**Background**

We are a specialist maker of assembly automation and sell through dealers, who install and service our machines. Their customers still join small moulded products by hand, because a fixture for every variant costs too much. We need a dual-arm assembly robot that stands in one worker's place, holds one part in each hand and joins them in the air. The control cabinet exists and stands apart. The first job is a cartridge and a housing of 45 g each, pushed 6 mm into one another.

**Goals**

- 15 servo axes, and 5 kg an arm at the tool face, hand included.
- Each wrist reaches at least 750 mm from the robot's upright centre line.
- Every axis can turn at 150 degrees a second.
- Repeatability of ±0.1 mm.
- Nothing drops when the power fails. After a year unpowered in a dealer's store, the robot still knows its position.
- No cable or hose runs outside between foot and hands. Each hand gets two air lines and its switch signals.
- A dealer can exchange an arm on site without rewiring.
- 300 robots a year, at a works cost of at most €45,000 without the cabinet.

**Constraints**

- At most 125 kg with both hands.
- It stands upright on the cell's bed, which has four M12 threads on a 240 mm square and two 8 mm pins, 130 mm to either side of the square's middle, one of them 65 mm behind it and the other 60 mm ahead.
- Customers' tools fit six M6 threads on the 63 mm circle of ISO 9409-1, with two opposite 6 mm pins on the same circle.
- The cabinet supplies 200 V for motors, 24 V and 5 V. Air comes at 5 bar through PT3/8 fittings.
- Indoor factory air with dust and some oil mist, two shifts a day.

---

**Fifteen axes on one stand**

I first decide where the fifteen axes go. Six in each arm would leave three for the trunk, one of them a tilt. With both arms stretched ahead, that tilt axis would hold 2 × (5 kg × 0.855 m + 14 kg × 0.45 m) × 9.81 = 207 N m, where 14 kg is my estimate of an arm beyond its shoulder. The largest reducer I want to carry is rated at 137 N m. So the trunk gets one upright axis, the waist, which carries no weight in torque, and each arm gets seven. The seventh lets an elbow swing aside while the hand stays on the work.

The shoulders sit 243 mm to each side of the waist axis and 150 ahead of it, a radius of 286. The upper arm is 270 long with the elbow axis 85 aside, and the forearm is 270 long and 60 aside. Stretched, they give 283 + 277 = 560 mm, so the wrist reaches 845. The two offsets let the arm fold. Upper arm and forearm then lie 145 apart, and their rings need 67.5 + 57 = 124.5. With both in one line, the forearm would hit the upper arm.

From shoulder to tool face is 560 + 145 = 705 mm. The 5 kg ask 35 N m there, and the arm's own 14 kg, centred some 0.3 m out, another 41. So S and L, the two shoulder axes, must hold about 76 N m. E, which twists the elbow, sees the load at 85 + 277 + 145 = 507 mm: 25 N m, plus about 21 of arm. The elbow bend U sees about 34. The wrist's R and B see about 8. T turns the tool, and 5 kg held 200 mm off its axis make 10.

**A hole through every joint**

Cables must stay inside, so they have to cross fifteen joints. A solid motor behind each reducer forces them out and round the joint. A motor beside a hollow reducer frees the middle, but at the shoulder an 85 mm motor next to a 110 mm reducer makes a joint 195 mm wide. I put everything round one hollow shaft: strain wave reducer, frameless motor, spring-applied brake and encoder. That shoulder joint fits a 136 mm barrel. The reducer's crossed roller bearing also carries the next link, so no other bearing is needed there.

Four sizes cover all axes. The reducer's outer gear is the output, so the motor turns at the ratio plus one. At an efficiency of 0.7:

- waist, size 32: 2.4 N m × 101 × 0.7 = 170 N m, reducer rated 137;
- S and L, size 25: 1.4 × 121 × 0.7 = 119, rated 87;
- E and U, size 20: 0.75 × 121 × 0.7 = 64, rated 52;
- R and B, size 17: 0.32 less 0.08 for seals and bearings, × 101 × 0.7 = 17, rated 16;
- T, size 17 at 80 to 1: 13.6, rated 13.

The waist only accelerates. Both arms stretched make about 20 kg m², which 137 N m brings to 180 degrees a second in 0.46 s.

The encoder is a magnet ring over three Hall sensors. Brake linings shed dust, and a magnetic encoder doesn't see it. Two more sensors count turns on a battery. Frames and rear covers are turned from aluminium bar. The shaft is turned from alloy steel, nitrided and ground, because two seal lips run on it. A nylon tube stands still inside it, so the harness never touches the motor shaft. Reducers, motors, brakes, bearings and seals are bought.

**Links that serve both arms**

An arm's joints alternate. At a bending joint two links lie face to face, and the outer one is screwed to the reducer from under its cover. At a twisting joint a turned ring carries the actuator, and the next link bolts to a flange on the output.

The links are cored sand castings in A356, whose plates have walls of 6 mm, and 5 at the wrist. In iron they would weigh 2.7 times as much, and L has only 11 N m to spare. Milling from billet needs no patterns, but cuts each hollow link out of a solid block, 600 times a year. The cost aim settles another point. Mirrored arms would need up to twelve link patterns, so I build both arms of the same six castings and hang the right one upside down. Coring asks for openings, which the covers need anyway. These are ABS mouldings of 2.5 mm on rubber gaskets.

The torso is A356 too. The pedestal is grey iron: its mass sits low and loads no motor. The column is 171 mm across with 12 mm walls. If that tube ran down to the floor, the arms' 240 N m with the torso would lean it by less than 0.1 mrad, under 0.1 mm at full reach.

**The hands**

The tool flange is stainless steel, bare where tools are changed. Behind an adapter and a plate comes a bought air gripper that closes with 110 N at 5 bar, 20 of them from springs. A riser lifts it 12 mm off the plate, which makes room for a loop of leads. One hand has slim pin fingers for the cartridge, the other angle fingers with a ledge that backs the housing against the push.

Without the springs, even a 45 g part could drop when the power fails and the air runs out. I allow ten times gravity for all brakes closing at once. With its own weight, the part then pulls with 11 × 0.045 × 9.81 = 4.9 N, and at a friction of 0.2 each of the two fingers must press with 4.9 / (2 × 0.2) = 12 N. The springs' 20 N hold up to 74 g. Joined, the two parts weigh 90 g and ask for 11 × 0.09 × 9.81 / (2 × 0.2) = 24 N, so a hand that carries both can still drop them. The springs add some 40 g to the hand, which come out of the 5 kg. They can shut the jaws only if nothing presses in the opening line. So two 5/2 valves with spring return come in each robot's box, and the dealer fits them ahead of the air inlets. Without current, they vent the opening line and feed the closing one. The model leaves them out.

**Leads that twist**

One trunk rises from the rear panel through the waist and splits under the torso's cover. From there each arm's harness passes every bore in turn. The wrist's bores are the narrowest: at R, leads for two axes, two 4 mm hoses and the hand's wires fill less than half of a 14.1 mm bore. Each stretch has slack, so that it twists at most 500 degrees a metre; T has 361 mm for its 180 degrees each way. In the wrist there is no room for wide loops, and at the ends of travel leads flex on a radius I estimate at 13 to 17 mm, where I would like 20. The harness is therefore a wearing part.

**Building and servicing it**

Actuators are built, run in and calibrated on the bench. Seals and pins are pressed into links and flanges there too, so that pressing these in loads no reducer bearing. The pedestal is anchored, the waist drive lowered in, the torso bolted on, and each arm built outward, then given its harness and its hand. Panel and covers come last. To change an arm, a dealer opens the covers of torso and shoulder, parts six plug pairs and two hose unions, cuts the harness's tie in the torso, takes out seven screws at the shoulder and draws the harness out through the S axis. 

**Against the brief**

- 15 axes: met.
- 5 kg an arm at the tool face, hand included: met on rated torque with my estimated weights. E is tightest, 46 of 52 N m; L holds 76 of 87. E's last 6 N m let the 5 kg lie 6 / (5 × 9.81) = 0.12 m beyond the tool face, and no further. With 5 kg besides a 1.5 kg hand, E would be overloaded.
- Reach 750 mm: met, 845.
- 150 degrees a second: the set speeds are 180 to 350; under full load it isn't shown, and is to be tested. At 150 and its worst load, E asks 46 × 2.62 / 0.7 = 172 W and the drag of its seals, which is about all that its 200 W motor gives. This sum has to be repeated with weighed links, and E given a stronger motor if it falls short.
- ±0.1 mm: to be tested. It hangs on the magnetic encoders' noise and drift, and on the reducers' lost motion.
- Nothing drops: met for the arms; L's brake holds 2.52 × 121 = 305 N m, where 76 are needed. Met for the first job's single parts, with the valves from the box: without air, the springs press with 20 N where 12 are needed. Not met once they are joined and one hand carries both: that needs 24 N. A power cut at full speed is still to be tested. Before that, the blow has to be worked out: L's brake may load its reducer beyond the peak of 167 N m, and would then have to be weaker. Not met for parts above 74 g.
- A year unpowered: met. 2.6 Ah over 15 × 10 µA lasts 17,300 h, about two years.
- No outside cables, two air lines and switch signals at each hand: met.
- Arm exchange: met, by the plugs in the torso. The new arm's zero positions are then set at its home marks, since its turn counters have been without their battery.
- 125 kg: met, 113 with hands.
- Bed and tool patterns, supplies: met. The foot has four 14 mm holes on the 240 mm square, and 8 mm holes 130 to either side, 65 behind and 60 ahead. The tool flange has six M6 threads and two 6 mm pins on 63 mm. Motors take 200 V, brakes 24 V, encoders 5 V; the air inlets are PT3/8.
- Dust and oil: every gap between links has a lip seal and every cover a gasket, but the foot's 74 mm opening, 6 mm above the bed, has no lid in the model. It must get a sealed one; then to be tested.
- Two shifts: harness life to be tested. If the wrist's leads wear too soon, its covers must make room for bends of 20 mm. The reducers' life has to be worked out from the job's cycle.
- €45,000: not costed; quotes for 300 robots a year have to settle it before release. Identical arms, four actuator sizes and sand castings serve it.

Two limits remain. Ranges end in the controller, not at hard stops, so a fault there could swing an arm into someone at the next place. Before release, the waist must get hard stops that can be set to suit the cell, and S and L must get safety-rated limits in the cabinet, proven to stop the arm even when an axis's only encoder fails. Both needs are missed so far, and the model has neither remedy.

A plain block won't do at the waist. At 180 degrees a second, both arms stretched carry 0.5 × 20 × 3.14² = 99 J, and a stop at the column's skin, some 90 mm from the axis, that gives way by 5 mm would take 20 kN. Its buffer, its bolts and what the reducer bears in the blow have to be worked out. For S and L, it has to be worked out from what else than the encoder the cabinet can tell the arm's angle.

And without air, the gripper's springs hold no more than 74 g. Before release, they must press with at least 25 N, so that one hand also holds the joined parts; the model still has those of 20. Heavy work wants other fingers and a gripper that locks.

design.py (build123d, millimetres) builds the pieces and their assembly, and ends with product, the parts list, where each made piece names the folder of its shop programs. Its other words: bodies: what moves as one, the first standing still; joins: how the copies of a body hold; joints: a tree, each at 0 in the pose drawn; couples: gears, screws, belts and cables; order: each copy with the way it comes from, and how far; show: about six seconds of the product at work; stands: false if it is held, hung or bolted down; mounted: what a wall, door or bench holds; yearly: how many are made in a year; spec: the ratings, loads, sizes and flows of such a product; drives: what moves each axis; tools: tool points with their payload; harnesses: wires and cables with their ends, holds and runs, cut to length. Part 1 of 4:

FILE: design.py
"""Dual-arm assembly robot: 15 servo axes, 5 kg an arm, a parallel gripper on each wrist."""

import math
from functools import cache
from types import SimpleNamespace as Sizes
from typing import NamedTuple

from build123d import *


# ---------------------------------------------------------------- skeleton
WAIST_Z, SHOULDER_Z, TORSO_TOP = 730, 900, 990
SHOULDER_AHEAD, SHOULDER_OUT = 150, 243
UPPER_ARM_LENGTH, ELBOW_OFFSET = 270, 85
FOREARM_LENGTH, FOREARM_OFFSET = 270, 60
WRIST_LENGTH = 145
JOINT_GAP = 1  # between the faces of two links
# Angles from the home pose, in which the upper arms point sideways and the forearms ahead; axes S, L, E, U, R, B, T.
POSE = {"waist": 18.3, "left": [45.8, -63.5, -13.6, 11.8, 171, 74.1, -90], "right": [25.3, 6.6, -8.7, -58.9, -57.7, -51.5, -36]}
RANGES = {"waist": (-170, 170), "S": (-90, 270), "L": (-110, 110), "E": (-170, 170), "U": (-90, 115), "R": (-180, 180), "B": (-110, 110), "T": (-180, 180)}
SPEEDS = {"waist": 180, "S": 200, "L": 200, "E": 200, "U": 200, "R": 200, "B": 230, "T": 350}

# ---------------------------------------------------------------- threads and fits
# Cap screws are of class 12.9, and are set with threadlocker; those of the covers have a nylon patch in its place, as it would crack the ABS
PITCH = {2: 0.4, 2.5: 0.45, 3: 0.5, 4: 0.7, 5: 0.8, 6: 1, 8: 1.25, 12: 1.75}
CLEAR = {2: 2.4, 2.5: 2.9, 3: 3.4, 4: 4.5, 5: 5.5, 6: 6.6, 12: 14}
HEAD = {2: 3.8, 2.5: 4.5, 3: 5.5, 4: 7, 5: 8.5, 6: 10, 8: 13, 12: 18}
KEY = {2: 1.5, 2.5: 2, 3: 2.5, 4: 3, 5: 4, 6: 5, 8: 6, 12: 10}
SUNK_HEAD = (4.48, 1.24)  # ISO 10642, M2
SINK = {3: 6.5, 4: 8, 5: 10, 6: 11, 12: 26}
PLAY, WIDE_PLAY = 0.04, 0.08  # off a spigot that slides into its seat: a reducer's or brake's; one in a casting, or one that is bonded
MOULDED_PLAY = 0.4  # in a hole that a moulding passes
TIGHT = 0.012  # of a bearing on its seats
LEAD_IN, EDGE_BREAK = 0.5, 0.4
SEAT_RELIEF = 0.3  # off a ring's shoulder, where its screws seat it on the end of its spigot
DOWEL, SLIP = {3: 8, 4: 10, 5: 12, 6: 12}, 0.02  # a dowel's length; the play of its free end, and of a bearing that slides
DIAMOND_LAND, DIAMOND_RELIEF, DIAMOND_STEP = 1, 0.3, 1  # the two lands of a diamond pin's head, what is ground off between them
SHANK_TIGHT = 0.016  # of that shank, ground to p6, in its reamed hole
WASHER = {3: (7, 0.5), 4: (9, 0.8), 5: (10, 1)}  # captive, under the screws that hold a casting on a reducer

# ---------------------------------------------------------------- hollow actuators, by reducer size
# z = 0 is the face of the frame that seats on the link, +z the output. From there back: reducer, motor, brake, encoder.
# Reducers 20 to 32 are of the long, high-torque type. The wrist's is the flat size 17 gear, of pitch diameter 42, in a slim bearing that suits the 80 wrist.
# tight: the interference of wave plug and brake hub on their ground seats. torque, amps: the motor's, without end.
# seal: outside and width, between the bearings. out_seal: outside, in what the output drives.
# spring: the wave spring's waves, thickness and force in N, which is above the wave generator's thrust at rated torque and stresses it to 950 MPa at most.
# grams: stator, rotor, flexspline with outer ring, circular spline, wave generator, brake.
ACTUATORS = {
    32: Sizes(od=142, wall=6, ring=33, height=48, pcd=132, m=5, screw=40, n=12, out_d=114, out_pcd=100, out_m=6, spline=82, wave=12,
              body=112, stator=100, stack=15, coil=6, stator_bore=75, yoke=62, shaft=40, shaft_end=38, bore=35, tight=0.05,
              bearing=(52, 7), seal=(47, 4), out_seal=48, spring=(5, 0.5, 105),
              brake=15, tie_m=3, tie=30, socket=(15.8, 8.5, 7), plug="JST VH 4", watts=750, amps=4, torque=2.4, grams=(505, 177, 1270, 1320, 350, 720)),
    25: Sizes(od=110, wall=5, ring=27, height=39, pcd=102, m=4, screw=35, n=8, out_d=88, out_pcd=77, out_m=5, spline=64, wave=9,
              body=94, stator=85, stack=13, coil=5.5, stator_bore=63, yoke=51, shaft=30, shaft_end=29, bore=26, tight=0.04,
              bearing=(42, 7), seal=(37, 4), out_seal=38, spring=(4, 0.5, 88),
              brake=12, tie_m=2.5, tie=25, socket=(6, 6.5, 6), plug="Nano-Fit 4", watts=400, amps=2.4, torque=1.4, grams=(332, 120, 570, 560, 150, 410)),
    20: Sizes(od=90, wall=4, ring=24, height=33, pcd=84, m=3, screw=30, n=8, out_d=72, out_pcd=62, out_m=4, spline=52, wave=8,
              body=78, stator=70, stack=10, coil=5, stator_bore=51, yoke=40, shaft=25, shaft_end=24, bore=22, tight=0.035,
              bearing=(37, 7), seal=(32, 4), out_seal=32, spring=(4, 0.4, 68),
              brake=11, tie_m=2, tie=25, socket=(10, 5.3, 4.5), plug="JST PA 4", watts=200, amps=1.4, torque=0.75, grams=(192, 72, 360, 350, 100, 255)),
    17: Sizes(od=70, wall=4, ring=14, height=23, pcd=64, m=3, screw=20, n=6, out_d=56, out_pcd=49, out_m=3, spline=42, wave=5,
              body=58, stator=50, stack=10, coil=4, stator_bore=35, yoke=26, shaft=20, shaft_end=19, bore=17, tight=0.03,
              bearing=(32, 7), seal=(26, 3), out_seal=27, spring=(3, 0.4, 35),
              brake=10, tie_m=2, tie=25, socket=(10, 5.3, 4.5), plug="JST PA 4", watts=100, amps=0.8, torque=0.32, grams=(98, 41, 125, 135, 45, 120)),
}
CLOCK = {"waist": 90, "S": 0, "L": 0, "E": 90, "U": -45, "R": 120, "B": 0, "T": 120}  # how far each actuator is turned on its seat
PILOT = 2  # the reducer's output sits so deep in what it drives, and the frame's spigot in the reducer's outer ring
DIAPHRAGM, DIAPHRAGM_CLEAR = 0.5, 0.6  # the flexspline's brim, and its room to flex above the frame
AIR_GAP = 0.4
BRAKE_MARGIN, HUB_FLATS = 1.8, 2  # a brake's torque over its motor's; its hub's width across flats over the shaft's
HUB_WALL, FLATS_LONG, DUST_GAP, DUST_TRAP = 2, 4.5, 0.15, 2.5  # behind its flats the hub is round, and runs in a labyrinth
DISC_PLAY = 0.35  # of the brake's disc across those flats, on which it floats
SPRING_HIGH, SPRING_FREE, SPRING_INTO, SPRING_WIDE, SEAL_SHOULDER = 1, 1.75, 0.2, 2.3, 0.6
RETAINING_RING = Sizes(t=0.8, wide=2.2, groove=0.9, deep=0.6, land=1.1, gap=5)  # behind the rear bearing
TUBE_FLANGE, TUBE_DRAFT, TUBE_NOSE, TUBE_SCREW = 1.5, 0.52, 7, 4
TUBE_END_GAP = 1  # behind the tool flange's lip, for the nylon to swell into
TUBE_WALL = {32: 1.5, 25: 1.5, 20: 1.4, 17: 0.75}  # at its ends
REAR_COVER, REAR_WALL = 9, 2.5
BOARD_POST, BOARD_T, BOARD_WIDE = 1, 1, 12
BOARD_SCREWS, TIE_ANGLES = (150, 10), (0, 120, 240)
BOARD_SPAN = (128, 392)
ANGLE_SENSORS, TURN_SENSORS = (140, 260, 380), (190, 280)  # Hall sensors under the magnet ring: a third, and a quarter of a turn apart
MOTOR_ANGLE, BRAKE_ANGLE, ENCODER_ANGLE, SET_SCREW_ANGLE = 90, 46, 270, 117  # where the three sockets and the encoder disc's screw stand
BRAKE_SOCKET, ENCODER_SOCKET, SOCKET_WALL = (5.8, 4.5, 4.5), (8, 4), 0.8
ENCODER_SOCKET_OUT, BOARD_SCREW_OUT, TRACK_OUT, DISC_OUT = 8.8, 8.6, 3, 6  # from the board's inner edge
DISC_BACK, DISC_T, DISC_CLEAR = 5.7, 1.5, 0.5
ENCODER_NETS = ["+5V", "GND", "DA", "DB", "BAT", "SCREEN"]
SEAL_T, SEAL_WIDE, SEAL_SQUEEZE = 4, 3.5, 0.7  # lip seals between the links
for _size, _a in ACTUATORS.items():
    _a.size = _size
    _a.stack_top = -1 - _a.coil
    _a.frame_end = _a.stack_top - _a.stack - _a.coil - 1
    _a.brake_end = _a.frame_end - _a.brake
    _a.end = _a.brake_end - REAR_COVER
    _a.tie_r = (_a.body + _a.stator) / 4 - 0.1
    _a.hub = _a.height - _a.wave - 1.5  # the front of the frame's hub, and the shaft's shoulder for the wave plug
    _a.hub_end = _a.stack_top + 0.5
    _a.front_bearing, _a.rear_bearing = _a.hub - _a.bearing[1], _a.hub_end + RETAINING_RING.land + RETAINING_RING.groove
    _a.pilot, _a.brim = _a.out_d + 1, _a.wall + PILOT + DIAPHRAGM_CLEAR
    _a.output_back = _a.brim + DIAPHRAGM + 0.5
    _a.rib = _a.front_bearing - SPRING_HIGH
    _a.oil_seal = _a.rib - _a.seal[1]
    _a.tapped = _a.screw - _a.ring + 2 * PITCH[_a.m]
    _a.board_r = _a.shaft / 2 + 2.5  # inner edge of the encoder board
    _a.disc_r = _a.board_r + DISC_OUT
    _a.socket_r, _a.brake_socket_r = (max(_a.stator / 2 - 2 - plug[1] / 2, _a.disc_r + DISC_CLEAR + SOCKET_WALL + plug[1] / 2) for plug in (_a.socket, BRAKE_SOCKET))
    _a.tube, _a.guide = _a.bore - 0.8, _a.bore - 0.5  # the cable tube, and the bore in what the output drives that guides its nose

# Twist joints: a mounting ring on the fixed link (z = 0 is that link's face) and a flange on the reducer's output.
# tapped: the depth of the threads in that link; the forearm's end within its wider rim
RINGS = {
    "S": Sizes(size=25, od=162, t=9, edge=4, seat=-21, spigot=122, deep=31, pcd=140, m=5, n=8, sunk=5.5, sink=10, screw=12, tapped=10),
    "E": Sizes(size=20, od=135, t=10, edge=2, seat=10, spigot=98, deep=3, pcd=108, m=4, n=8, sunk=5, sink=8, screw=12, tapped=8),
    "R": Sizes(size=17, od=114, t=14, edge=1, seat=14, spigot=96, deep=3, pcd=106, m=3, n=12, sunk=3.5, sink=6, screw=16, tapped=6.5),
    "T": Sizes(size=17, od=80, t=37.5, edge=0.3, seat=20, spigot=73, deep=2, pcd=66, m=3, n=6, sunk=21.5, sink=6, screw=25, tapped=8),
}
COLLAR = Sizes(od=89, bore=82, high=5)  # on the forearm ring, for its seal
RECESS = Sizes(d=88, floor=4)  # it lightens that ring from behind
RETAINER = Sizes(t=3, rim=1.5, hub=71, seal=63, pcd=76, n=18)  # the bright ring on the wrist nose
NOSE_NOTCH, NOSE_NOTCHES = 5, (-15, 75, 165, 255)
OUTPUT_FLANGES = {
    "waist": Sizes(size=32, od=136, t=12, pcd=124, m=6, angles=[22.5 * k - 11.25 for k in range(10)], seal=154, screw=45, own_screw=16, pin=270),
    "S": Sizes(size=25, od=112, t=11, pcd=100, m=5, angles=[200, 235, 270, 305, 340, 65, 115], seal=122, screw=20, own_screw=14, pin=20),
    "E": Sizes(size=20, od=118, t=8, pcd=106, m=5, angles=[165, 200, 235, 270, 305, 340, 125, 55], seal=126, screw=25, own_screw=10, pin=20),
    "R": Sizes(size=17, od=97, t=7, pcd=89, m=4, angles=[195 + 30 * k for k in range(6)] + [72, 90, 108], seal=97, screw=20, own_screw=8, pin=270),
}
STEP = Sizes(back=7, hub=92, under=5)  # the rim of the elbow's flange is set back round the reducer, clear of the relief for the cover
for _axis, _flange in OUTPUT_FLANGES.items():
    _flange.back = STEP.back * (_axis == "E")
FLANGE_D, FLANGE_T, FLANGE_PCD, FLANGE_BORE, FLANGE_PIN = 80, 11, 63, 13, 6
RIM_SCREW = Sizes(m=4, long=6, angle=-60, z=5)  # in the flange's rim


def keyhole(r, half, end, corner, blend):
    """Circles (x, y, radius; hollow if negative) round a barrel and the neck that runs from it along x to end."""
    way = math.copysign(1, end)
    waist, far = math.sqrt((r + blend) ** 2 - (half + blend) ** 2), abs(end) - corner
    circles = [(0, 0, r), (waist, -half - blend, -blend), (far, corner - half, corner), (far, half - corner, corner), (waist, half + blend, -blend)]
    return [(way * x, way * y, radius) for x, y, radius in circles]


# ---------------------------------------------------------------- links
# Each link is a plate round its bending axis (z; the cover lies on +z) that blends into a drum round its twisting axis (along x, at y).
# face, rim: the joint face and the cover's seat; outline, root: the plate at the rim and at the joint face; drum, hollow: (x, radius, corner).
# post, bridge: the seat and the turn of what holds the harness; earth: place and turn of the earth screw
WALL, WELL_WALL, DRAFT, FACE_STEP = 6, 4, 1.5, 1.5
SHOULDER = Sizes(size=25, r=68, face=0.5, rim=54, seat=0.5, y=0, blend=8, mouth=-136, web=(-117, -107), twist="S", bend="L", inside=2, m=4,
                 outline=keyhole(68, 53, -113, 14, 90), root=keyhole(68, 53, -128, 14, 90),
                 drum=[(-136, 0), (-136, 65), (-103, 65, 14), (-101, 0)], hollow=[(-160, 0), (-160, 22), (-90, 22, 14), (-90, 0)],
                 screws=[(-104, 41), (-104, -41), (-52, 46), (-52, -46), (0, 60), (0, -60), (49, 34), (49, -34)], post=(-62, 16, 50.5), bridge=-90, earth=(-62, -16, 90))
UPPER_ARM = Sizes(size=25, r=68, face=0.5, rim=66, output=38.5, y=0, blend=10, mouth=147, twist="E", seal=122, m=4,
                  outline=keyhole(68, 58, 100, 22, 90), root=keyhole(68, 61.5, 130, 22, 90),
                  drum=[(84, 0), (86, 65, 14), (147, 65), (147, 0)], hollow=[(91, 0), (91, 58, 8), (134, 58, 4), (134, 47), (170, 47), (170, 0)],
                  screws=[(-60, 0), (-7, 60), (-7, -60), (60, 50), (60, -50), (91, 36), (91, -36)], post=(50, -16, 56.5), bridge=90, earth=(50, 16, 90))
ELBOW = Sizes(size=20, r=56, face=0.5, rim=55, seat=0.5, y=-ELBOW_OFFSET, blend=8, mouth=-112, web=(-72, -62), twist="E", bend="U", inside=1, m=4,
              outline=[(0, 0, 56), (-58, -48, 14), (-52, -115, 20)], root=[(0, 0, 56), (-64, -48, 14), (-59, -125, 20)],
              drum=[(-112, 0), (-112, 66), (-62, 66, 16), (-42, 35, 40), (-39, 0)], hollow=[(-136, 0), (-136, 20), (-45, 20, 10), (-45, 0)],
              screws=[(-60, -124), (-62, -42), (-4, -78), (44, 19), (-14, 46)], post=(-38, -34, 50.5), bridge=-25, earth=(-9, -47.5, 155))
FOREARM = Sizes(size=20, r=56, face=0.5, rim=50, output=32.5, y=FOREARM_OFFSET, blend=8, mouth=114, twist="R", seal=100, m=4,
                outline=[(0, 0, 56), (56, 14, 14), (48, 72, 22)], root=[(0, 0, 56), (68, 26, 14), (72, 88, 22)],
                drum=[(59, 0), (61, 55, 12), (105, 55), (108, 57), (114, 57), (114, 0)], hollow=[(66, 0), (66, 46, 8), (138, 46), (138, 0)],
                screws=[(30, -38), (60, 10), (-31, 37), (22, 70), (58, 79)], post=(-19, 7, 47.5), bridge=180, earth=(42, 12, 90))
CARRIER = Sizes(size=17, r=42, face=-17, rim=54, seat=-1, y=0, blend=4, mouth=-141, web=(-112, -99), twist="R", bend="B", inside=3, m=3,
                outline=keyhole(41, 30, -116, 10, 30), root=keyhole(41, 30, -124, 10, 30),
                drum=[(-141, 0), (-141, 52), (-99, 52, 2), (-99, 0)], hollow=[(-165, 0), (-165, 18), (-70, 18, 14), (-70, 0)],
                screws=[(-53, 24), (-53, -24), (-10, 34), (-10, -34), (35, 0)], post=(-42, 16, 42.5), bridge=-90, earth=(-42, -16, 90))
WRIST = Sizes(size=17, r=43, face=18, rim=48, output=24, y=0, blend=8, mouth=93, twist="T", seal=79, m=3,
              outline=keyhole(43, 35, 80, 11, 60), root=keyhole(43, 36, 84, 11, 60),
              drum=[(44, 0), (45, 40, 11), (93, 40), (93, 0)], hollow=[(52, 0), (52, 28, 6), (116, 28), (116, 0)],
              screws=[(73, 27), (73, -27), (17, 33), (17, -33), (-36, 0)], post=(0, -32, 38.5), bridge=-90, earth=(36, 20, 150))
for _link in (SHOULDER, UPPER_ARM, ELBOW, FOREARM, CARRIER):
    _link.floor = _link.face + FACE_STEP
WRIST.floor = 1
# Pads for the home marks: place, heading, length and height.
SHOULDER.pads = [((-70, side * 50, 32), side * 90, 26, 16) for side in (-1, 1)]
UPPER_ARM.pads = [((0, side * 64.5, 40), side * 90, 10, 14) for side in (-1, 1)]
ELBOW.pads = [((-46, 26.5, 16), 150, 10, 10)]
CARRIER.pads = [((38.5, 0, -7), 0, 6, 8)]
FOREARM.pads = [((87, FOREARM_OFFSET + 51.5, 0), 90, 30, 20), ((26.5, -46, 30), -60, 10, 18)]
WRIST.pads = [((0, side * 39.5, 36), side * 90, 8, 17) for side in (-1, 1)]
PAD_PROUD = 6
UPPER_ARM.pad_screw, WRIST.pad_screw = Sizes(m=4, long=8, z=38), Sizes(m=3, long=6, z=41)  # they close the threads for a setting gauge
# Those on the drums: the middle of the face, length and width.
UPPER_ARM.mark, ELBOW.mark = ((122, 0, -67), 34, 11), ((-94, -ELBOW_OFFSET, -68), 28, 11)
CARRIER.mark, WRIST.mark = ((-132, 0, 53.5), 12, 7), ((77, 0, -42), 26, 10)
KEYWAY, SMALL_KEYWAY, KEYWAY_RIM = (5, 2), (3, 1.5), 2  # width and depth of the keyways in them, and what is left at their ends
ELBOW_CHANNEL = (270, 305)  # it joins the seats of these two flange screws
SHOULDER_DOME = [(-110, 0), (-110, 43), (-96, 42, 10), (-83, 22, 20), (-81, 0)]
CARRIER_CHEEKS = [(-101, 0), (-101, 51.5), (-86, 50, 30), (-62, 24), (-62, 0)]
CARRIER_HUB = [(-104, 0), (-104, 38), (-82, 37, 4), (-47, 13), (-47, 0)]
WRIST_RELIEF = [(55, 24, 8), (55, -24, 8), (140, -55, 8), (140, 55, 8)]  # what stays beside the carrier's barrel
WEB, WEB_SUNK = {25: 8, 20: 7, 17: 6}, 1.5  # under the output screws, and the depth of their spot faces
SEAT_CUTTER, SEAT_RIM = 8, 0.25  # the end mill for the seats of flange screws that no counterbore reaches, and how far a seat runs past the head
OUTPUT_SCREW = {25: 16, 20: 14, 17: 12}
BRIDGE_REACH, BRIDGE_W, BRIDGE_T, TONGUE = 16, 11, 3, 10
EARTH_M, EARTH_SCREW, EARTH_WASHER, SPOT_FACE = 4, 8, 1, 1  # each casting's own earth screw, on a bare seat
CLIP = Sizes(d=8, wide=10, t=1.2, bend=1, hole=4.4, reach=12, end=17, legs=2.6)  # P-clip, where a bridge has no room
PLUG_M, PLUG_HEAD, PLUG_LONG = 8, 14, 6
SHOULDER.plug, ELBOW.plug = (-122, -64), (-96, 65)  # along the drum, and aside from its axis

# Covers: crown height, its place and heading, its radii along and across, and the edge's radius.
# flare: how the bosses of the first two screws widen inside, to meet the walls of a corner squarely
COVER_WALL, COVER_SEAT, COVER_DRAFT, NOTCH_FLARE = 2.5, 3, 4, 1
BOSS_FILLET = 1.2  # inside, where a boss meets wall and crown
COVER_SCREW, COVER_TAPPED = 10, 9
PACKING_T, PACKING_SQUEEZED, PACKING_WIDE = 1, 0.8, 5  # the gasket under each cover
SHOULDER.cover = Sizes(high=26, at=-22, heading=0, along=290, across=170, edge=6, flare=5)
UPPER_ARM.cover = Sizes(high=15, at=15, heading=0, along=700, across=320, edge=4.5, flare=NOTCH_FLARE)
ELBOW.cover = Sizes(high=20, at=42, heading=-118, along=560, across=180, edge=5, flare=3)
FOREARM.cover = Sizes(high=26, at=25, heading=50, along=260, across=125, edge=7, flare=NOTCH_FLARE)
CARRIER.cover = Sizes(high=9, at=-20, heading=0, along=3000, across=600, edge=4, flare=NOTCH_FLARE)
WRIST.cover = Sizes(high=16, at=14, heading=0, along=340, across=125, edge=4, flare=10)

# ---------------------------------------------------------------- torso
DRUM_HALF, DRUM_R, BAND_HALF, BAND_R = 97, 81, 70, 85
BASE_R, BASE_TOP, TIER_R, TIER_TOP = 83, 777, 71, 820
NECK_SLOPE, NECK_HALF, NECK_UNDER, NECK_BACK = 40, 72, 63, 58
CHIN_R, CHIN_Z, CHIN_HALF = 99, 755, 52
CROWN = (78, 42)  # half axes of the oval pad on top
JIG_PADS, JIG_PAD = [(x, -160, 813) for x in (-50, 50)], (36, 22)  # under the drum
EYE_X, EYE_SHANK, CROWN_SCREWS = 68, 15, [(x, y) for x in (-30, 30) for y in (-20, 20)]
# The neck's cover ends where its seat is still flat, just short of the drum
HATCH = Sizes(m=4, outline=[(-160, 20, 30), (-160, -20, 30), (-80, -38, 12), (-80, 38, 12)], screws=[(-176, 34), (-176, -34), (-96, 42), (-96, -42)],
              cover=Sizes(high=13, at=-128, heading=0, along=2000, across=600, edge=6, flare=NOTCH_FLARE))
BAR_D, FINGER_D, FINGER = 10, 8, 15  # cast bars, with a finger for each harness's tie
TORSO_EARTHS, TORSO_EARTH_Z = [(-128, 36), (-128, -36)], 47  # on lugs under that cover
TORSO_BAR, TORSO_FINGERS = (-103, -20), (-36, -10, 10, 36)  # along and above the neck's axis
WAIST_BAR = (15, 752)  # y, z: over the waist's bore
SIDE_SCREW = Sizes(m=4, long=6, z=792)  # in the left side of the tier

# ---------------------------------------------------------------- pedestal
FOOT, FOOT_T, FOOT_BEHIND, FOOT_PITCH, FOOT_CORNER = 280, 22, 45, 240, 20
FOOT_PAD, FOOT_RELIEF, FOOT_OPENING = 58, 6, 74
FOOT_PINS, FOOT_HOLES = [(-130, 65), (130, -60)], [(129, 66)]
COLUMN_R, COLUMN_WALL, FLARE_TOP = 85.5, 12, 640
FLARE_CURVE = [(1, 1), (0.7, 0.59), (0.4, 0.25), (0.15, 0.05), (0, 0)]  # how far down, how far out
FLARE = [(0, -86, -90), (66, -77, -66), (126, -6, -8), (100, 152, 36), (80, 169, 66), (0, 181, 90)]  # x, y at the foot, and the angle that it rises to
HOME_LUG, HOME_KEY = (36, 36, 99), 6  # wide, high, reach; the key that lines it up with the torso's chin
PEDESTAL_BAR, PEDESTAL_FINGERS = (50, 275), (0, 28)  # y, z: within reach of the panel's window
LEAD_POST = Sizes(m=4, flats=7, long=60, at=(43, 0))  # under the waist's actuator, whose leads are tied to it
PANEL_W, PANEL_H, PANEL_T, PANEL_CORNER, PANEL_LEAN, PANEL_AT = 156, 214, 3, 24, 11.5, (155, 170)
PANEL_RIM, GASKET_T, GASKET_SQUEEZED = 15, 1.5, 1.2
PEDESTAL_EARTH, PEDESTAL_EARTH_Z = (55, -31), -12  # on a lug behind the panel
PANEL_EARTH, STUD_LONG, STUD_NUT = (30, 24), 12, (7, 4.6, 10)  # the panel's own earth stud; its nut's flats, height and flange
PANEL_SCREWS = [(s * x, y) for s in (-1, 1) for x, y in ((47, 99), (70, 33), (70, -33), (47, -99))]
POWER_SOCKETS, POWER_CUTOUT, POWER_SCREWS = [(0, -4), (0, -68)], (44, 36), [(x, y) for x in (-26, 26) for y in (-15, 15)]
SIGNAL_SOCKETS, WAIST_SOCKETS = [(-50, 0), (-50, -62), (50, -62)], [(50, 0)]
NARROW_SOCKETS, NARROW_CUTOUT, NARROW_SCREWS = SIGNAL_SOCKETS + WAIST_SOCKETS, (18, 38), [(0, -24), (0, 24)]
POWER_KEYS, SIGNAL_KEYS, WAIST_KEYS = [(1, 8)], [(1, 10)], [(-1, 0), (1, -10), (-1, 10)]  # side, and place along it
USER_SOCKETS, AIR_INLETS = [(-14, 70), (-14, 42)], [(x, y) for y in (70, 42) for x in (14, 42)]
BULKHEAD_M, HOSE_BORE = 14, 2.5
USER_SOCKET = Sizes(flats=18, high=8, mouth=11, deep=4, bore=0)
AIR_INLET = Sizes(flats=19, high=12, mouth=15, deep=10, bore=HOSE_BORE)  # its PT3/8 thread is drawn at the core diameter
BATTERY_BOARD, BATTERY_AT, BATTERY_SCREWS, SPACER = (34, 62, 1.6), (-43, 56), [(10, -26), (10, 26)], 10
BATTERY_OUTLETS = [(10, 17), (10, 10), (10, 3)]
CELL_X, CELL_PEGS, CELL_PEG = -7, [(-6, -23.2), (6, 23.2)], 2.6  # the AA holder

# ---------------------------------------------------------------- hands; z runs out from the tool flange, the jaws slide along x
ADAPTER_T, HAND_BORE, HAND_SCREWS = 10, 34, [(x, y) for x in (-20, 20) for y in (-13, 13)]
BUSH, BUSH_BORE = 20, 13  # the harness turns freely in it
HAND_PINS, GRIPPER_PINS, JAW_PINS = [(0, -21), (0, 21)], [(-57, 0), (57, 0)], [(-9, -12), (-9, 12)]
HAND_PIN, JAW_PIN = 4, 3
LIGHTENING, LIGHTENING_AT = 26, [(-37, 0), (37, 0)]  # in the plate
LOOP_ROOM = [(31, 0, 20), (-41, 14, 6), (-41, -14, 6)]  # through the riser, for the loop of leads that takes the twist of T
HAND_PLATE = (-80, 86, 50, 14)  # from, to, wide, thick
PUSHER, PUSHER_AT, PUSHER_SCREWS = (20, 44, 9), 76, [(0, -14), (0, 14)]
RISER, RISER_PORTS = (128, 46, 12), [(-21, 0), (21, 0)]
GRIPPER, GRIPPER_SCREWS = (126, 50, 34), [(x, y) for x in (-52, 52) for y in (-14, 14)]
JAW, JAW_AT, JAW_SCREWS = (26, 38, 11), 25, [(0, -12), (0, 12)]
JAW_STROKE, JAW_SPARE = 12, 4  # a jaw's way from the work to open, and on to shut
PINION, RACK, RACK_Z = 16, (50, 4, 5), 23
ANGLE_FINGER = Sizes(base=10, high=48, wide=38, out=15, t=8, ledge=3, screw=16)
PIN_FINGER = Sizes(base=18, high=66, pin=10, back=3, screw=25)
HOUSING, CARTRIDGE, HOUSING_LIFT, CARTRIDGE_GRIP = (80, 38, 30), (48, 48, 44), 21, 10  # the two halves of the work
CARTRIDGE_NOSE, JOINING_STROKE = 31, 6


# ================================================================ features
UP = (Align.CENTER, Align.CENTER, Align.MIN)
DOWN = (Align.CENTER, Align.CENTER, Align.MAX)


class Cut(NamedTuple):
    """A machined feature, cut from its plane against the plane's z. Kinds: face, seat (a fit, with a lead-in), bore, drill, sink, notch (a sink that opens outward), slot (from one spot to the other), groove (round an island), ream, tap."""

    what: str
    kind: str
    plane: Plane
    d: float = 0
    depth: float = 0
    spots: tuple = ((0, 0),)
    island: float = 0


def top(z):
    return Plane.XY.offset(z)


def under(z):
    return Plane((0, 0, z), x_dir=(1, 0, 0), z_dir=(0, 0, -1))


def end_on(x, way, y=0, z=0):
    """A plane across x that looks toward +x or -x; its own y is up."""
    return Plane((x, y, z), x_dir=(0, way, 0), z_dir=(way, 0, 0))


def polar(r, angles):
    return [(r * math.cos(math.radians(a)), r * math.sin(math.radians(a))) for a in angles]


def bolt_circle(pcd, n, between=False):
    return polar(pcd / 2, [360 / n * (k + 0.5 * between) for k in range(n)])


def from_below(spots):
    return [(x, -y) for x, y in spots]


def seat_pin(part, clock=0):
    """Where the dowel under an actuator or a mounting ring stands."""
    return polar(part.pcd / 2, [90 / part.n + clock])


def output_pin(a):
    return polar(a.out_pcd / 2, [180 / a.n])


def flange_pin(flange):
    return polar(flange.pcd / 2, [flange.pin])


def pressed_depth(d):
    return DOWEL[d] / 2 + 1


def dowel_seat(plane, d, spots):
    return Cut("dowel seat", "ream", plane, d, pressed_depth(d), spots)


def dowel_hole(plane, d, spots, through=0):
    return Cut("pin holes" if through else "dowel hole", "ream", plane, d + SLIP, through or DOWEL[d] / 2, spots)


def drilled_depth(cut):
    """A tapped hole is drilled three pitches deeper than its thread."""
    return cut.depth + 3 * PITCH[cut.d]


def machine(cuts):
    """Takes the machined features out of the part that is being built."""
    for cut in cuts:
        if cut.kind == "face":
            continue
        r = cut.d / 2
        if cut.kind == "notch":
            extrude([cut.plane * belt([(x, y, r), (1.2 * x, 1.2 * y, r)]) for x, y in cut.spots], cut.depth, dir=-cut.plane.z_dir, mode=Mode.SUBTRACT)
            continue
        if cut.kind == "slot":
            extrude(cut.plane * belt([(x, y, r) for x, y in cut.spots]), cut.depth, dir=-cut.plane.z_dir, mode=Mode.SUBTRACT)
            continue
        if cut.kind == "tap":
            core = r - PITCH[cut.d] / 2
            tool = [(r, 0), (r, -cut.depth), (core, -cut.depth), (core, -drilled_depth(cut)), (0, -drilled_depth(cut) - 0.36 * core)]
        elif cut.kind == "seat":
            tool = [(r + LEAD_IN, 0), (r, -LEAD_IN), (r, -cut.depth), (0, -cut.depth)]
        else:
            tool = [(r, 0), (r, -cut.depth), (0, -cut.depth)]
        hole = ring(cut.island, cut.d, -cut.depth, 0) if cut.island else turned([(0, 0), *tool])
        with Locations([cut.plane.location * Pos(*spot) for spot in cut.spots]):
            add(hole, mode=Mode.SUBTRACT)


def outline_of(points):
    """A face from corners (u, v) or (u, v, radius)."""
    face = Face(Wire.make_polygon([p[:2] for p in points]))
    for p in points:
        if len(p) > 2:
            face = face.fillet_2d(p[2], [face.vertices().sort_by_distance((*p[:2], 0))[0]])
    return face


def turned(profile):
    """A solid of revolution about z from (radius, z) corners."""
    return Solid.revolve(Plane.XZ * outline_of(profile), 360, Axis.Z)


def drum(profile, y=0, z=0):
    """A solid of revolution along x from (x, radius) corners."""
    return Solid.revolve(Plane((0, y, z), x_dir=(1, 0, 0), z_dir=(0, 1, 0)) * outline_of(profile), 360, Axis((0, y, z), (1, 0, 0)))


def ring(bore, od, z0, z1):
    return turned([(bore / 2, z0), (od / 2, z0), (od / 2, z1), (bore / 2, z1)])


def chamfered(corners):
    """(radius, z) corners, with those that name a third size broken by so much."""
    out = []
    for before, here, after in zip(corners[-1:] + corners, corners, corners[1:] + corners[:1]):
        for other in (before, after) if len(here) > 2 else ():
            share = here[2] / math.dist(here[:2], other[:2])
            out.append(tuple(h + (o - h) * share for h, o in zip(here[:2], other)))
        out += [here] * (len(here) == 2)
    return out


def belt(circles, grow=0, z=0):
    """The face inside a belt laid anticlockwise round circles (x, y, radius; hollow if negative)."""
    circles = [(Vector(x, y, z), r + grow) for x, y, r in circles]
    normals = []
    for (a, ra), (b, rb) in zip(circles, circles[1:] + circles[:1]):
        lean = round((ra - rb) / (b - a).length, 12)
        normals.append(math.atan2((b - a).Y, (b - a).X) - math.acos(lean))
    edges = []
    for k, (centre, r) in enumerate(circles):
        start, stop = normals[k - 1], normals[k]
        sweep = (stop - start) % math.tau if r > 0 else -((start - stop) % math.tau)
        ways = [Vector(math.cos(t), math.sin(t)) for t in (start, start + sweep / 2, stop)]
        edges.append(Edge.make_three_point_arc(*(centre + way * r for way in ways)))
        onward, r_onward = circles[(k + 1) % len(circles)]
        leave, arrive = centre + ways[2] * r, onward + ways[2] * r_onward
        if (arrive - leave).length > 1e-4:
            edges.append(Edge.make_line(leave, arrive))
    return Face(Wire(edges))


def ruled(*faces):
    return Solid.make_loft([face.outer_wire() for face in faces], ruled=True)


def lean(height, degrees=DRAFT):
    return height * math.tan(math.radians(degrees))


def seam(part, a, b):
    """The edges of part along which the surfaces of solids a and b cross."""
    return [e for e in part.edges() if all(s.shell().distance_to(e @ 0.5) < 0.01 for s in (a, b))]


# ================================================================ arm links: cored aluminium castings
def blended(link):
    """The link's plate from its floor up to the rim, flowing into its drum."""
    floor, over = link.floor, 30  # the plate is drawn on past the drum, and cut back to the rim after blending
    share = over / (link.rim - floor)
    beyond = [tuple(v + (v - u) * share for u, v in zip(low, high)) if high[2] > 0 else high for low, high in zip(link.root, link.outline)]
    if len(beyond) == 5:
        x, y, corner = beyond[2]
        beyond = keyhole(beyond[0][2], abs(y) + corner, x + math.copysign(corner, x), corner, -beyond[1][2])
    plate = ruled(belt(link.root, lean(link.rim - floor), floor), belt(beyond, -lean(over), link.rim + over))
    round_part = drum(link.drum, link.y)
    with BuildPart() as skin:
        add(round_part)
        split(bisect_by=top(floor))
        add(plate)
        fillet([e for e in seam(skin.part, plate, round_part) if (e @ 0.5).Z > floor + 0.01], link.blend)
        extrude(belt(link.outline, 3, link.rim), over + 1, mode=Mode.SUBTRACT)
        add(round_part.split(top(floor), keep=Keep.BOTTOM))
    return skin.part


def joint_face(link):
    """The machined step on which the link meets its neighbour at a bending joint."""
    return turned([(0, link.face), (link.r - 0.2, link.face), (link.r, link.face + FACE_STEP + 1), (0, link.face + FACE_STEP + 1)])


def pad(at, facing, long, high):
    """A cast pad for a home mark, rising from inside the wall."""
    plane = Plane(at, x_dir=(-math.sin(math.radians(facing)), math.cos(math.radians(facing)), 0), z_dir=(*polar(1, [facing])[0], 0))
    corners = [(x * (long / 2 - 2), y * (high / 2 - 2), 2) for x, y in ((1, 1), (-1, 1), (-1, -1), (1, -1))]
    return ruled(plane * belt(corners, 2), plane * belt(corners, 0, PAD_PROUD))


def drum_pad(link):
    at, long, wide = link.mark
    return Pos(*at) * ruled(belt(rounded(long, wide, 3)), belt(rounded(long, wide, 3), 2, math.copysign(6, -at[2])))


def side_on(x, y, z, way):
    """A plane across y that looks toward +y or -y."""
    return Plane((x, y, z), x_dir=(1, 0, 0), z_dir=(0, math.copysign(1, way), 0))


def home_keyway(link):
    """A key laid in it, and in the next link's, sets the twist joint's zero."""
    if link is FOREARM:
        (x, y, z), _, long, wide = link.pads[0]
        face = side_on(x, y + PAD_PROUD, z, 1)
    else:
        at, long, wide = link.mark
        face = Plane(at, x_dir=(1, 0, 0), z_dir=(0, 0, math.copysign(1, at[2])))
    key, deep = KEYWAY if wide > KEYWAY[0] + 2 * KEYWAY_RIM else SMALL_KEYWAY
    end = (long - key) / 2 - KEYWAY_RIM
    return Cut("home keyway", "slot", face, key, deep, [(-end, 0), (end, 0)])


def pad_seats(link):
    return [side_on(x, y, link.pad_screw.z, y).offset(PAD_PROUD) for (x, y, _), *_ in link.pads]


def pad_cuts(link):
    return [Cut("gauge screw", "tap", seat, link.pad_screw.m, link.pad_screw.long + 3) for seat in pad_seats(link)]


def plug_seat(link):
    x, aside = link.plug
    return side_on(x, link.y + aside, 0, aside)


def plug_cuts(link):
    return [Cut("plug seat", "sink", plug_seat(link).offset(2), PLUG_HEAD + 1, 2), Cut("accessory hole", "tap", plug_seat(link), PLUG_M, PLUG_LONG + 5)]


def bosses(link, floor):
    """Metal that the core leaves for the cover's screws, the cable bridge and the earth screw."""
    screws = [Solid.make_cylinder(link.m + 1.5, 40, Plane((x, y, link.rim - 14))) for x, y in link.screws]
    posts = [link.post, earth_seat(link).position + (0, 0, SPOT_FACE)]
    if link is WRIST:  # the clip's post runs into the wall
        posts.append(Vector(link.post) - (0, WALL, 0))
    return screws + [Solid.make_cylinder(5.5, z - floor + 1, Plane((x, y, floor - 1))) for x, y, z in posts]


def bridge_seat(link):
    return Pos(*link.post) * Rot(0, 0, link.bridge)


def earth_seat(link):
    x, y, turn = link.earth
    return Pos(x, y, link.post[2] - SPOT_FACE) * Rot(0, 0, turn)


def earth_cuts(plane, spots):
    return [Cut("earth seats", "sink", plane.offset(SPOT_FACE), 13, SPOT_FACE, spots), Cut("earth screws", "tap", plane, EARTH_M, EARTH_SCREW + 1, spots)]


def earth_lug(spot, root, z):
    """It stands out from the wall at root."""
    return Solid.extrude(belt([(*spot, 6), (*root, 6)], 0, z + SPOT_FACE), (0, 0, -15))


def cover_cuts(link):
    x, y, z = earth_seat(link).position
    return [
        Cut("cover seat", "face", top(link.rim)),
        Cut("cover screws", "tap", top(link.rim), link.m, COVER_TAPPED, link.screws),
        Cut("bridge screw", "tap", top(link.post[2]), 4, 9, [link.post[:2]]),
        *earth_cuts(top(z), [(x, y)]),
    ]


def plate_room(link, floor):
    wall = WALL - (link.size == 17)
    room = ruled(belt(link.root, lean(link.rim - link.floor) - wall, link.floor), belt(link.outline, -wall, link.rim - 2), belt(link.outline, -wall - 1.5, link.rim + 20))
    return room.split(top(floor))


def bracket_room(link):
    """The core of a link that hangs on a twist joint and carries the actuator of a bending joint"""
    a, flange, floor = ACTUATORS[link.size], OUTPUT_FLANGES[link.twist], link.seat + 11
    recess, mouth = flange.od / 2 - 2, a.od / 2 - 2 if link.seat > link.face else a.body / 2 - 2.5
    with BuildPart() as room:
        add(plate_room(link, floor))
        split(bisect_by=end_on(link.web[1], 1))
        add(drum(link.hollow, link.y))
        web, seat = link.web[0] - 2, link.web[0] - 2 - flange.back
        round_hub = [(seat, STEP.hub / 2 - 1), (web, STEP.hub / 2 - 1)] * (flange.back > 0)
        add(drum([(link.mouth - 20, 0), (link.mouth - 19, recess), (seat, recess), *round_hub, (web, 0)], link.y))
        add(bosses(link, floor), mode=Mode.SUBTRACT)
        if link is ELBOW:  # metal round the screws' wells keeps them out of the wiring room
            with Locations(end_on(link.web[0], 1, link.y)), Locations(polar(flange.pcd / 2, flange.angles[: -link.inside])):
                Cylinder(SINK[flange.m] / 2 + WELL_WALL, -link.web[0], align=UP, mode=Mode.SUBTRACT)
        add(turned([(0, link.face - 20), (mouth - 2, link.face - 20), (mouth, link.seat - 2), (a.body / 2 - 2, link.seat - 2), (a.body / 2 - 2, floor + 1), (0, floor + 1)]))
    return room.part


def milled_seats(link):
    """The seats of the flange screws that no counterbore reaches: y, z and radius. They are cast proud, milled back to the web, and left bare of paint."""
    flange = OUTPUT_FLANGES[link.twist]
    angles = flange.angles if link is CARRIER else flange.angles[-link.inside :]
    return [(link.y + y, z, HEAD[flange.m] / 2 + SEAT_RIM) for y, z in polar(flange.pcd / 2, angles)]


def seat_cut(link, y, z, r):
    """The cutter's flank makes it: through the cover's opening, or from underneath, where it runs out in the wrist carrier's hub"""
    x = link.web[1] + SEAT_CUTTER / 2
    ends = [(x, y - r), (x, y + r)]
    plane, ends = (top(link.rim), ends) if z > 0 else (under(-link.drum[1][1]), from_below(ends))
    return Cut("screw seat", "slot", plane, SEAT_CUTTER, abs(plane.origin.Z - z) + r, ends)


def bracket_cuts(link):
    a, flange = ACTUATORS[link.size], OUTPUT_FLANGES[link.twist]
    spots = polar(flange.pcd / 2, flange.angles)
    mouth, sunk = end_on(link.mouth, -1, link.y), link.seat - link.face
    step = SEAL_T * (flange.seal > flange.od)
    reach, seat_x = 14 if link is SHOULDER else 60, link.web[0] - flange.back
    seat, web = end_on(seat_x, -1, link.y), link.web[1] - seat_x
    return [
        Cut("joint face", "face", under(link.face)),
        *[Cut("reducer well", "bore", under(link.face), a.od + 1, sunk)] * (sunk > 0),
        Cut("actuator seat", "seat", under(link.seat), a.body, 12),
        Cut("actuator screws", "tap", under(link.seat), a.m, a.tapped, bolt_circle(a.pcd, a.n)),
        dowel_seat(under(link.seat), a.m, seat_pin(a, CLOCK[link.bend])),
        *cover_cuts(link),
        Cut("collar face", "face", mouth),
        *[Cut("seal seat", "seat", mouth, flange.seal, step)] * (step > 0),
        Cut("flange seat", "seat", mouth.offset(-step), flange.od, seat_x - link.mouth - step),
        *[Cut("room for the hub", "bore", seat, STEP.hub + 2, flange.back + 0.5)] * (flange.back > 0),
        Cut("flange screws", "drill", seat, CLEAR[flange.m], web + 0.5, [(-x, y) for x, y in spots]),
        dowel_hole(seat, flange.m, [(-x, y) for x, y in flange_pin(flange)], web * (link is CARRIER)),
        *[Cut("screw seats", "sink", end_on(link.web[1] + reach, 1, link.y), SINK[flange.m], reach, spots[: -link.inside])] * (link is not CARRIER),
        *(seat_cut(link, *spot) for spot in milled_seats(link)),
        *(plug_cuts(link) if link is not CARRIER else ()),
        *([home_keyway(link)] if link is not SHOULDER else ()),
        *[Cut("channel", "slot", end_on(link.web[1] + 20, 1, link.y), SINK[flange.m], 20, polar(flange.pcd / 2, ELBOW_CHANNEL))] * (link is ELBOW),
    ]


def reducer_well(link):
    """Where it is deeper than the joint seal, it leaves that a shoulder."""
    return link.seal if link is WRIST else link.seal - 3


def arm_room(link):
    """The core of a link that hangs on a bending joint and carries the actuator of a twist joint"""
    a, floor, recess = ACTUATORS[link.size], link.output + WEB[link.size] + WEB_SUNK, reducer_well(link) / 2 - 2
    start = link.hollow[0][0]
    with BuildPart() as room:
        add(plate_room(link, floor))
        if link is WRIST:
            add(plate_room(link, 10) & Solid.extrude(Pos(start + 20, 0) * belt(rounded(39, 34, 6)), (0, 0, floor + 5)))
        else:
            well = Solid.make_cylinder(reducer_well(link) / 2 + WALL, floor + 2)
            add(plate_room(link, link.floor + WALL).split(Plane.YZ.rotated((0, 0, link.cover.heading)).offset(0.75 * link.r)) - well)
        add(drum(link.hollow, link.y))
        add(bosses(link, floor), mode=Mode.SUBTRACT)
        add(turned([(0, link.face - 20), (recess - 2, link.face - 20), (recess, link.output - PILOT - 2), (a.guide / 2 - 2, link.output - PILOT - 2),
                    (a.guide / 2 - 2, floor - 3), (a.guide / 2 + 2, floor + 1), (0, floor + 1)]))
    return room.part


def ring_cuts(mount, face, clock=0):
    """Where a mounting ring sits on a casting."""
    screwed = face.offset(-mount.deep) if mount.pcd < mount.spigot else face
    return [
        Cut("ring face", "face", face),
        Cut("ring seat", "seat", face, mount.spigot, mount.deep if mount.pcd < mount.spigot else min(mount.deep + 1, 18)),
        Cut("ring screws", "tap", screwed, mount.m, mount.tapped, bolt_circle(mount.pcd, mount.n, mount.n < 12)),
        dowel_seat(screwed, mount.m, seat_pin(mount, clock)),
    ]

def arm_cuts(link):
    a, mount = ACTUATORS[link.size], RINGS[link.twist]
    return [
        Cut("joint face", "face", under(link.face)),
        Cut("seal seat", "seat", under(link.face), link.seal, SEAL_T),
        *[Cut("reducer well", "bore", under(link.face + SEAL_T), reducer_well(link), link.output - PILOT - link.face - SEAL_T)] * (link is not WRIST),
        Cut("output pilot", "seat", under(link.output - PILOT), a.out_d, PILOT),
        Cut("shaft seal seat", "seat", under(link.output), a.out_seal, SEAL_T),
        Cut("tube guide", "seat", under(link.output + SEAL_T), a.guide, WEB[link.size] + WEB_SUNK - SEAL_T),
        Cut("output screws", "drill", under(link.output), CLEAR[a.out_m], WEB[link.size] + WEB_SUNK + 0.5, bolt_circle(a.out_pcd, a.n)),
        Cut("pin seat", "ream", under(link.output), a.out_m - DIAMOND_STEP, pressed_depth(a.out_m), from_below(output_pin(a))),
        *cover_cuts(link),
        Cut("washer seats", "sink", top(link.output + WEB[link.size] + WEB_SUNK), WASHER[a.out_m][0] + 1, WEB_SUNK, bolt_circle(a.out_pcd, a.n)),
        *ring_cuts(mount, end_on(link.mouth, 1, link.y)),
        home_keyway(link),
    ]


@cache
def shoulder_link_skin():
    with BuildPart() as skin:
        add(blended(SHOULDER))
        add([joint_face(SHOULDER), drum(SHOULDER_DOME)])
        add([pad(*sizes) for sizes in SHOULDER.pads])
    return skin.part


def make_shoulder_link():
    with BuildPart() as link:
        add(shoulder_link_skin())
        add(bracket_room(SHOULDER), mode=Mode.SUBTRACT)
        machine(bracket_cuts(SHOULDER))
    return link.part


@cache
def upper_arm_skin():
    with BuildPart() as skin:
        add(blended(UPPER_ARM))
        add(joint_face(UPPER_ARM))
        add([pad(*sizes) for sizes in UPPER_ARM.pads])
        add(drum_pad(UPPER_ARM))
    return skin.part


def make_upper_arm():
    with BuildPart() as link:
        add(upper_arm_skin())
        add(arm_room(UPPER_ARM), mode=Mode.SUBTRACT)
        machine(arm_cuts(UPPER_ARM) + pad_cuts(UPPER_ARM))
    return link.part


@cache
def elbow_link_skin():
    with BuildPart() as skin:
        add(blended(ELBOW))
        add([joint_face(ELBOW), drum_pad(ELBOW)])
        add([pad(*sizes) for sizes in ELBOW.pads])
    return skin.part


def make_elbow_link():
    with BuildPart() as link:
        add(elbow_link_skin())
        add(bracket_room(ELBOW), mode=Mode.SUBTRACT)
        machine(bracket_cuts(ELBOW))
    return link.part


@cache
def forearm_skin():
    with BuildPart() as skin:
        add(blended(FOREARM))
        add(joint_face(FOREARM))
        add([pad(*sizes) for sizes in FOREARM.pads])
    return skin.part


def make_forearm():
    with BuildPart() as link:
        add(forearm_skin())
        add(arm_room(FOREARM), mode=Mode.SUBTRACT)
        machine(arm_cuts(FOREARM))
    return link.part


@cache
def wrist_carrier_skin():
    with BuildPart() as skin:
        add(blended(CARRIER))
        add([joint_face(CARRIER), drum(CARRIER_HUB), drum(CARRIER_CHEEKS).split(top(0.5))])
        add([drum_pad(CARRIER), *(pad(*sizes) for sizes in CARRIER.pads)])
    return skin.part


def make_wrist_carrier():
    with BuildPart() as link:
        add(wrist_carrier_skin())
        add(bracket_room(CARRIER), mode=Mode.SUBTRACT)
        machine(bracket_cuts(CARRIER))
    return link.part


@cache
def wrist_body_skin():
    with BuildPart() as skin:
        add(blended(WRIST))
        with BuildSketch(top(WRIST.face + FACE_STEP)):
            Rectangle(170, 120)
            add(belt(WRIST_RELIEF), mode=Mode.SUBTRACT)
        extrude(amount=-70, mode=Mode.SUBTRACT)
        add([joint_face(WRIST), drum_pad(WRIST)])
        add([pad(*sizes) for sizes in WRIST.pads])
    return skin.part


def wrist_body_cuts():
    return [*arm_cuts(WRIST), Cut("actuator clearance", "bore", end_on(WRIST.mouth - RINGS["T"].deep, 1), ACTUATORS[17].body + 2, 20)]


def make_wrist_body():
    with BuildPart() as link:
        add(wrist_body_skin())
        add(arm_room(WRIST), mode=Mode.SUBTRACT)
        machine(wrist_body_cuts() + pad_cuts(WRIST))
    return link.part


# ================================================================ covers: moulded shells, rim on z = 0
def crowned(link, inset):
    """The cover's outline, drawn up with draft under a doubly curved crown."""
    c = link.cover
    place = Rot(0, 0, c.heading) * Pos(c.at, 0, c.high - c.along)
    across, half, sweep = c.across - inset, 90, math.degrees(math.asin(150 / c.along))
    peak, drop = c.along - inset, across - math.sqrt(across**2 - half**2)
    arc = Edge.make_bezier((0, half, peak - drop), (0, 0, peak - drop + half**2 / (across - drop)), (0, -half, peak - drop), weights=[1, 1 - drop / across, 1])
    sky = Face(Wire([arc, *Wire.make_polygon([arc @ 1, (0, -half, peak + 60), (0, half, peak + 60), arc @ 0], close=False).edges()]))
    crown = place * Solid.revolve(Rot(0, -sweep, 0) * sky, 2 * sweep, Axis.Y)
    with BuildPart() as dome:
        add(ruled(belt(link.outline, -inset), belt(link.outline, -inset - lean(c.high + 1, COVER_DRAFT), c.high + 1)))
        add(crown, mode=Mode.SUBTRACT)
        fillet(dome.faces().sort_by(Axis.Z)[-1].edges(), c.edge - inset)
    return dome.part


def notches(link, grow, floor, flare=NOTCH_FLARE):
    """A recess at each screw, open toward the nearest edge."""
    rim, r, out = belt(link.outline).outer_wire(), HEAD[link.m] / 2 + 1.7, []
    for k, (x, y) in enumerate(link.screws):
        way = (rim.closest_points(Vertex(x, y, 0))[0] - Vector(x, y)).normalized() * 16
        slot = [(x, y, r), (x + way.X, y + way.Y, r + (flare if k < 2 else NOTCH_FLARE))]
        out.append(ruled(belt(slot, grow - lean(COVER_SEAT - floor, 2), floor), belt(slot, grow + lean(30, 2), COVER_SEAT + 30)))
    return out


def cover_skin(link):
    return crowned(link, 0).cut(*notches(link, 0, COVER_SEAT))


def cover_room(link):
    dome, screw_bosses = crowned(link, COVER_WALL), notches(link, COVER_WALL - 0.5, -1, link.cover.flare)
    with BuildPart() as room:
        add(dome)
        add(screw_bosses, mode=Mode.SUBTRACT)
        fillet([e for boss in screw_bosses for e in seam(room.part, dome, boss) if (e @ 0.5).Z > 0.01], BOSS_FILLET)
    return room.part


def cover_holes(link):
    return [Solid.make_cone(CLEAR[link.m] / 2 + 0.1, CLEAR[link.m] / 2, COVER_SEAT, Plane((x, y, 0))) for x, y in link.screws]


def make_cover(link):
    with BuildPart() as cover:
        add(cover_skin(link))
        add([cover_room(link), *cover_holes(link)], mode=Mode.SUBTRACT)
    return cover.part


def make_cover_gasket(link):
    with BuildPart() as gasket:
        with BuildSketch():
            add(belt(link.outline))
            add(belt(link.outline, -PACKING_WIDE), mode=Mode.SUBTRACT)
            with Locations(link.screws):
                Circle(link.m + 2.5)
                Circle(CLEAR[link.m] / 2, mode=Mode.SUBTRACT)
            add(belt(link.outline), mode=Mode.INTERSECT)
        extrude(amount=PACKING_T)
    return gasket.part


# ================================================================ torso: origin under the waist, level with the foot's pads
NECK = Plane((0, -SHOULDER_AHEAD, SHOULDER_Z), x_dir=(0, -math.cos(math.radians(NECK_SLOPE)), math.sin(math.radians(NECK_SLOPE))),
             z_dir=(0, math.sin(math.radians(NECK_SLOPE)), math.cos(math.radians(NECK_SLOPE))))  # x up the neck, z out of its back
NECK_BAR = NECK.location * end_on(TORSO_BAR[0], 1, z=TORSO_BAR[1]).location
TORSO_FACE = WAIST_Z + JOINT_GAP / 2
SIDE_SEAT = end_on(TIER_R, 1, z=SIDE_SCREW.z)


def tie_bar(length, fingers):
    """It lies along x, and its fingers point up."""
    bar = Solid.make_cylinder(BAR_D / 2, length, Plane.YZ.offset(-length / 2))
    return bar + [Solid.make_cone(FINGER_D / 2, FINGER_D / 2 - 0.5, FINGER + 8, Plane((x, 0, 0))) for x in fingers]


def neck(inset, start):
    half, low, high = NECK_HALF - inset, inset - NECK_UNDER, NECK_BACK - 3 - inset
    section = outline_of([(0, low - 1, 300), (half, low + 4, 44 - inset), (half, high - 2, 20 - inset), (0, high), (-half, high - 2, 20 - inset), (-half, low + 4, 44 - inset)])
    return Solid.extrude(NECK.location * (Plane.YZ.offset(start) * section), NECK.x_dir * -start)


def both_ways(half):
    """A drum's profile from its half at +x."""
    return [(-x, *rest) for x, *rest in reversed(half)] + half


@cache
def torso_skin():
    barrel = drum(both_ways([(1, BAND_R + 0.6), (BAND_HALF - 6, BAND_R - 0.5, 30), (BAND_HALF + 8, DRUM_R + 0.5, 30), (DRUM_HALF, DRUM_R), (DRUM_HALF, 0)]), -SHOULDER_AHEAD, SHOULDER_Z)
    with BuildPart() as skin:
        add(neck(0, -260))
        split(bisect_by=top(BASE_TOP - 14))
        extrude(belt([(0, 0, TIER_R - 2), (-60, -50, 20), (-60, -260, 20), (60, -260, 20), (60, -50, 20)], 0, WAIST_Z), 300, mode=Mode.INTERSECT)
        stem = skin.part.solid()
        add(barrel)
        fillet(seam(skin.part, stem, barrel), 12)
        add(turned([(0, TORSO_FACE), (BASE_R + 1, TORSO_FACE), (BASE_R, BASE_TOP, 3), (TIER_R + 1, BASE_TOP + 2, 3), (TIER_R, TIER_TOP - 3, 4), (0, TIER_TOP)]))
        chin = turned([(0, CHIN_Z - 3), (CHIN_R, CHIN_Z, 2), (CHIN_R, CHIN_Z + 50), (0, CHIN_Z + 50)])
        add(chin & Solid.extrude(belt([(CHIN_HALF - 20, -40, 36), (20 - CHIN_HALF, -40, 36), (0, -120, 20)], 0, WAIST_Z), (0, 0, 100)))
        add(pad((0, 3 - CHIN_R, CHIN_Z + 10), -90, 20, 14))
        with Locations(JIG_PADS):
            add(ruled(belt(rounded(*JIG_PAD, 2)), belt(rounded(*JIG_PAD, 2), 2, 9)))
        with BuildSketch(top(TORSO_TOP - 26)), Locations((0, -SHOULDER_AHEAD)):
            Ellipse(CROWN[0] + 8, CROWN[1] + 8)
        with BuildSketch(top(TORSO_TOP)), Locations((0, -SHOULDER_AHEAD)):
            Ellipse(*CROWN)
        loft()
        add(NECK.location * ruled(belt(HATCH.outline, 2, NECK_BACK - 20), belt(HATCH.outline, 0.5, NECK_BACK)))
    return skin.part


def torso_room():
    flange, throat, wall = OUTPUT_FLANGES["waist"], RINGS["S"].spigot / 2 - 2, 8
    recess, seat = flange.od / 2 - 2, WAIST_Z + flange.t - 2
    with BuildPart() as room:
        add(neck(wall, -215))
        split(bisect_by=top(BASE_TOP))
        extrude(belt([(0, 0, 46), (-50, -70, 30), (-50, -260, 30), (50, -260, 30), (50, -70, 30)], 0, WAIST_Z), 300, mode=Mode.INTERSECT)
        add(drum(both_ways([(DRUM_HALF - 17, DRUM_R - wall + 2, 8), (DRUM_HALF - 17, throat), (DRUM_HALF + 25, throat - 1.5), (DRUM_HALF + 25, 0)]), -SHOULDER_AHEAD, SHOULDER_Z))
        add(turned([(0, WAIST_Z - 26), (recess, WAIST_Z - 24), (recess, seat), (45, seat), (45, TIER_TOP - 14, 14), (0, TIER_TOP - 14)]))
        add(NECK.location * ruled(belt(HATCH.outline, -7, 30), belt(HATCH.outline, -7, NECK_BACK + 20)))
        with Locations(NECK.offset(NECK_BACK - 16)), Locations(HATCH.screws):
            Cylinder(6, 40, align=UP, mode=Mode.SUBTRACT)
        with Locations((0, 0, BASE_TOP - 1)), Locations(polar(flange.pcd / 2, flange.angles[:2] + flange.angles[-2:])):  # metal round the screws' wells keeps them out of the neck
            Cylinder(SINK[flange.m] / 2 + WELL_WALL, SHOULDER_Z - BASE_TOP, align=UP, mode=Mode.SUBTRACT)
        add([NECK_BAR * tie_bar(2 * NECK_HALF, TORSO_FINGERS), Pos(0, *WAIST_BAR) * tie_bar(2 * NECK_HALF, [0])], mode=Mode.SUBTRACT)
        add([NECK.location * earth_lug((x, y), (x, 2 * y), TORSO_EARTH_Z) for x, y in TORSO_EARTHS], mode=Mode.SUBTRACT)
    return room.part


def torso_cuts():
    flange, crown = OUTPUT_FLANGES["waist"], Plane((0, -SHOULDER_AHEAD, TORSO_TOP))
    spots, seat = polar(flange.pcd / 2, flange.angles), WAIST_Z + flange.t
    return [
        Cut("waist face", "face", under(TORSO_FACE)),
        Cut("seal seat", "seat", under(TORSO_FACE), flange.seal, SEAL_T),
        Cut("flange seat", "seat", under(TORSO_FACE + SEAL_T), flange.od, seat - TORSO_FACE - SEAL_T),
        Cut("waist screws", "drill", under(seat), CLEAR[flange.m], BASE_TOP - seat + 0.5, from_below(spots)),
        dowel_hole(under(seat), flange.m, from_below(flange_pin(flange))),
        Cut("home keyway", "notch", under(CHIN_Z), HOME_KEY, 20, [(0, CHIN_R + 0.5 + HOME_KEY / 2)]),
        Cut("screw wells", "sink", top(BASE_TOP + 80), SINK[flange.m], 80, spots),
        Cut("top pad", "face", crown),
        Cut("lifting eyes", "tap", crown, 8, 19, [(-EYE_X, 0), (EYE_X, 0)]),
        Cut("accessory screws", "tap", crown, 8, 14, CROWN_SCREWS),
        *(cut for way in (1, -1) for cut in ring_cuts(RINGS["S"], end_on(way * DRUM_HALF, way, -SHOULDER_AHEAD, SHOULDER_Z), 90 - 90 * way)),
        Cut("side screw's seat", "sink", SIDE_SEAT.offset(2), SINK[SIDE_SCREW.m], 2),
        Cut("side screw", "tap", SIDE_SEAT, SIDE_SCREW.m, SIDE_SCREW.long + 1.5),
        Cut("hatch seat", "face", NECK.offset(NECK_BACK)),
        Cut("hatch screws", "tap", NECK.offset(NECK_BACK), HATCH.m, COVER_TAPPED, HATCH.screws),
        *earth_cuts(NECK.offset(TORSO_EARTH_Z), TORSO_EARTHS),
    ]
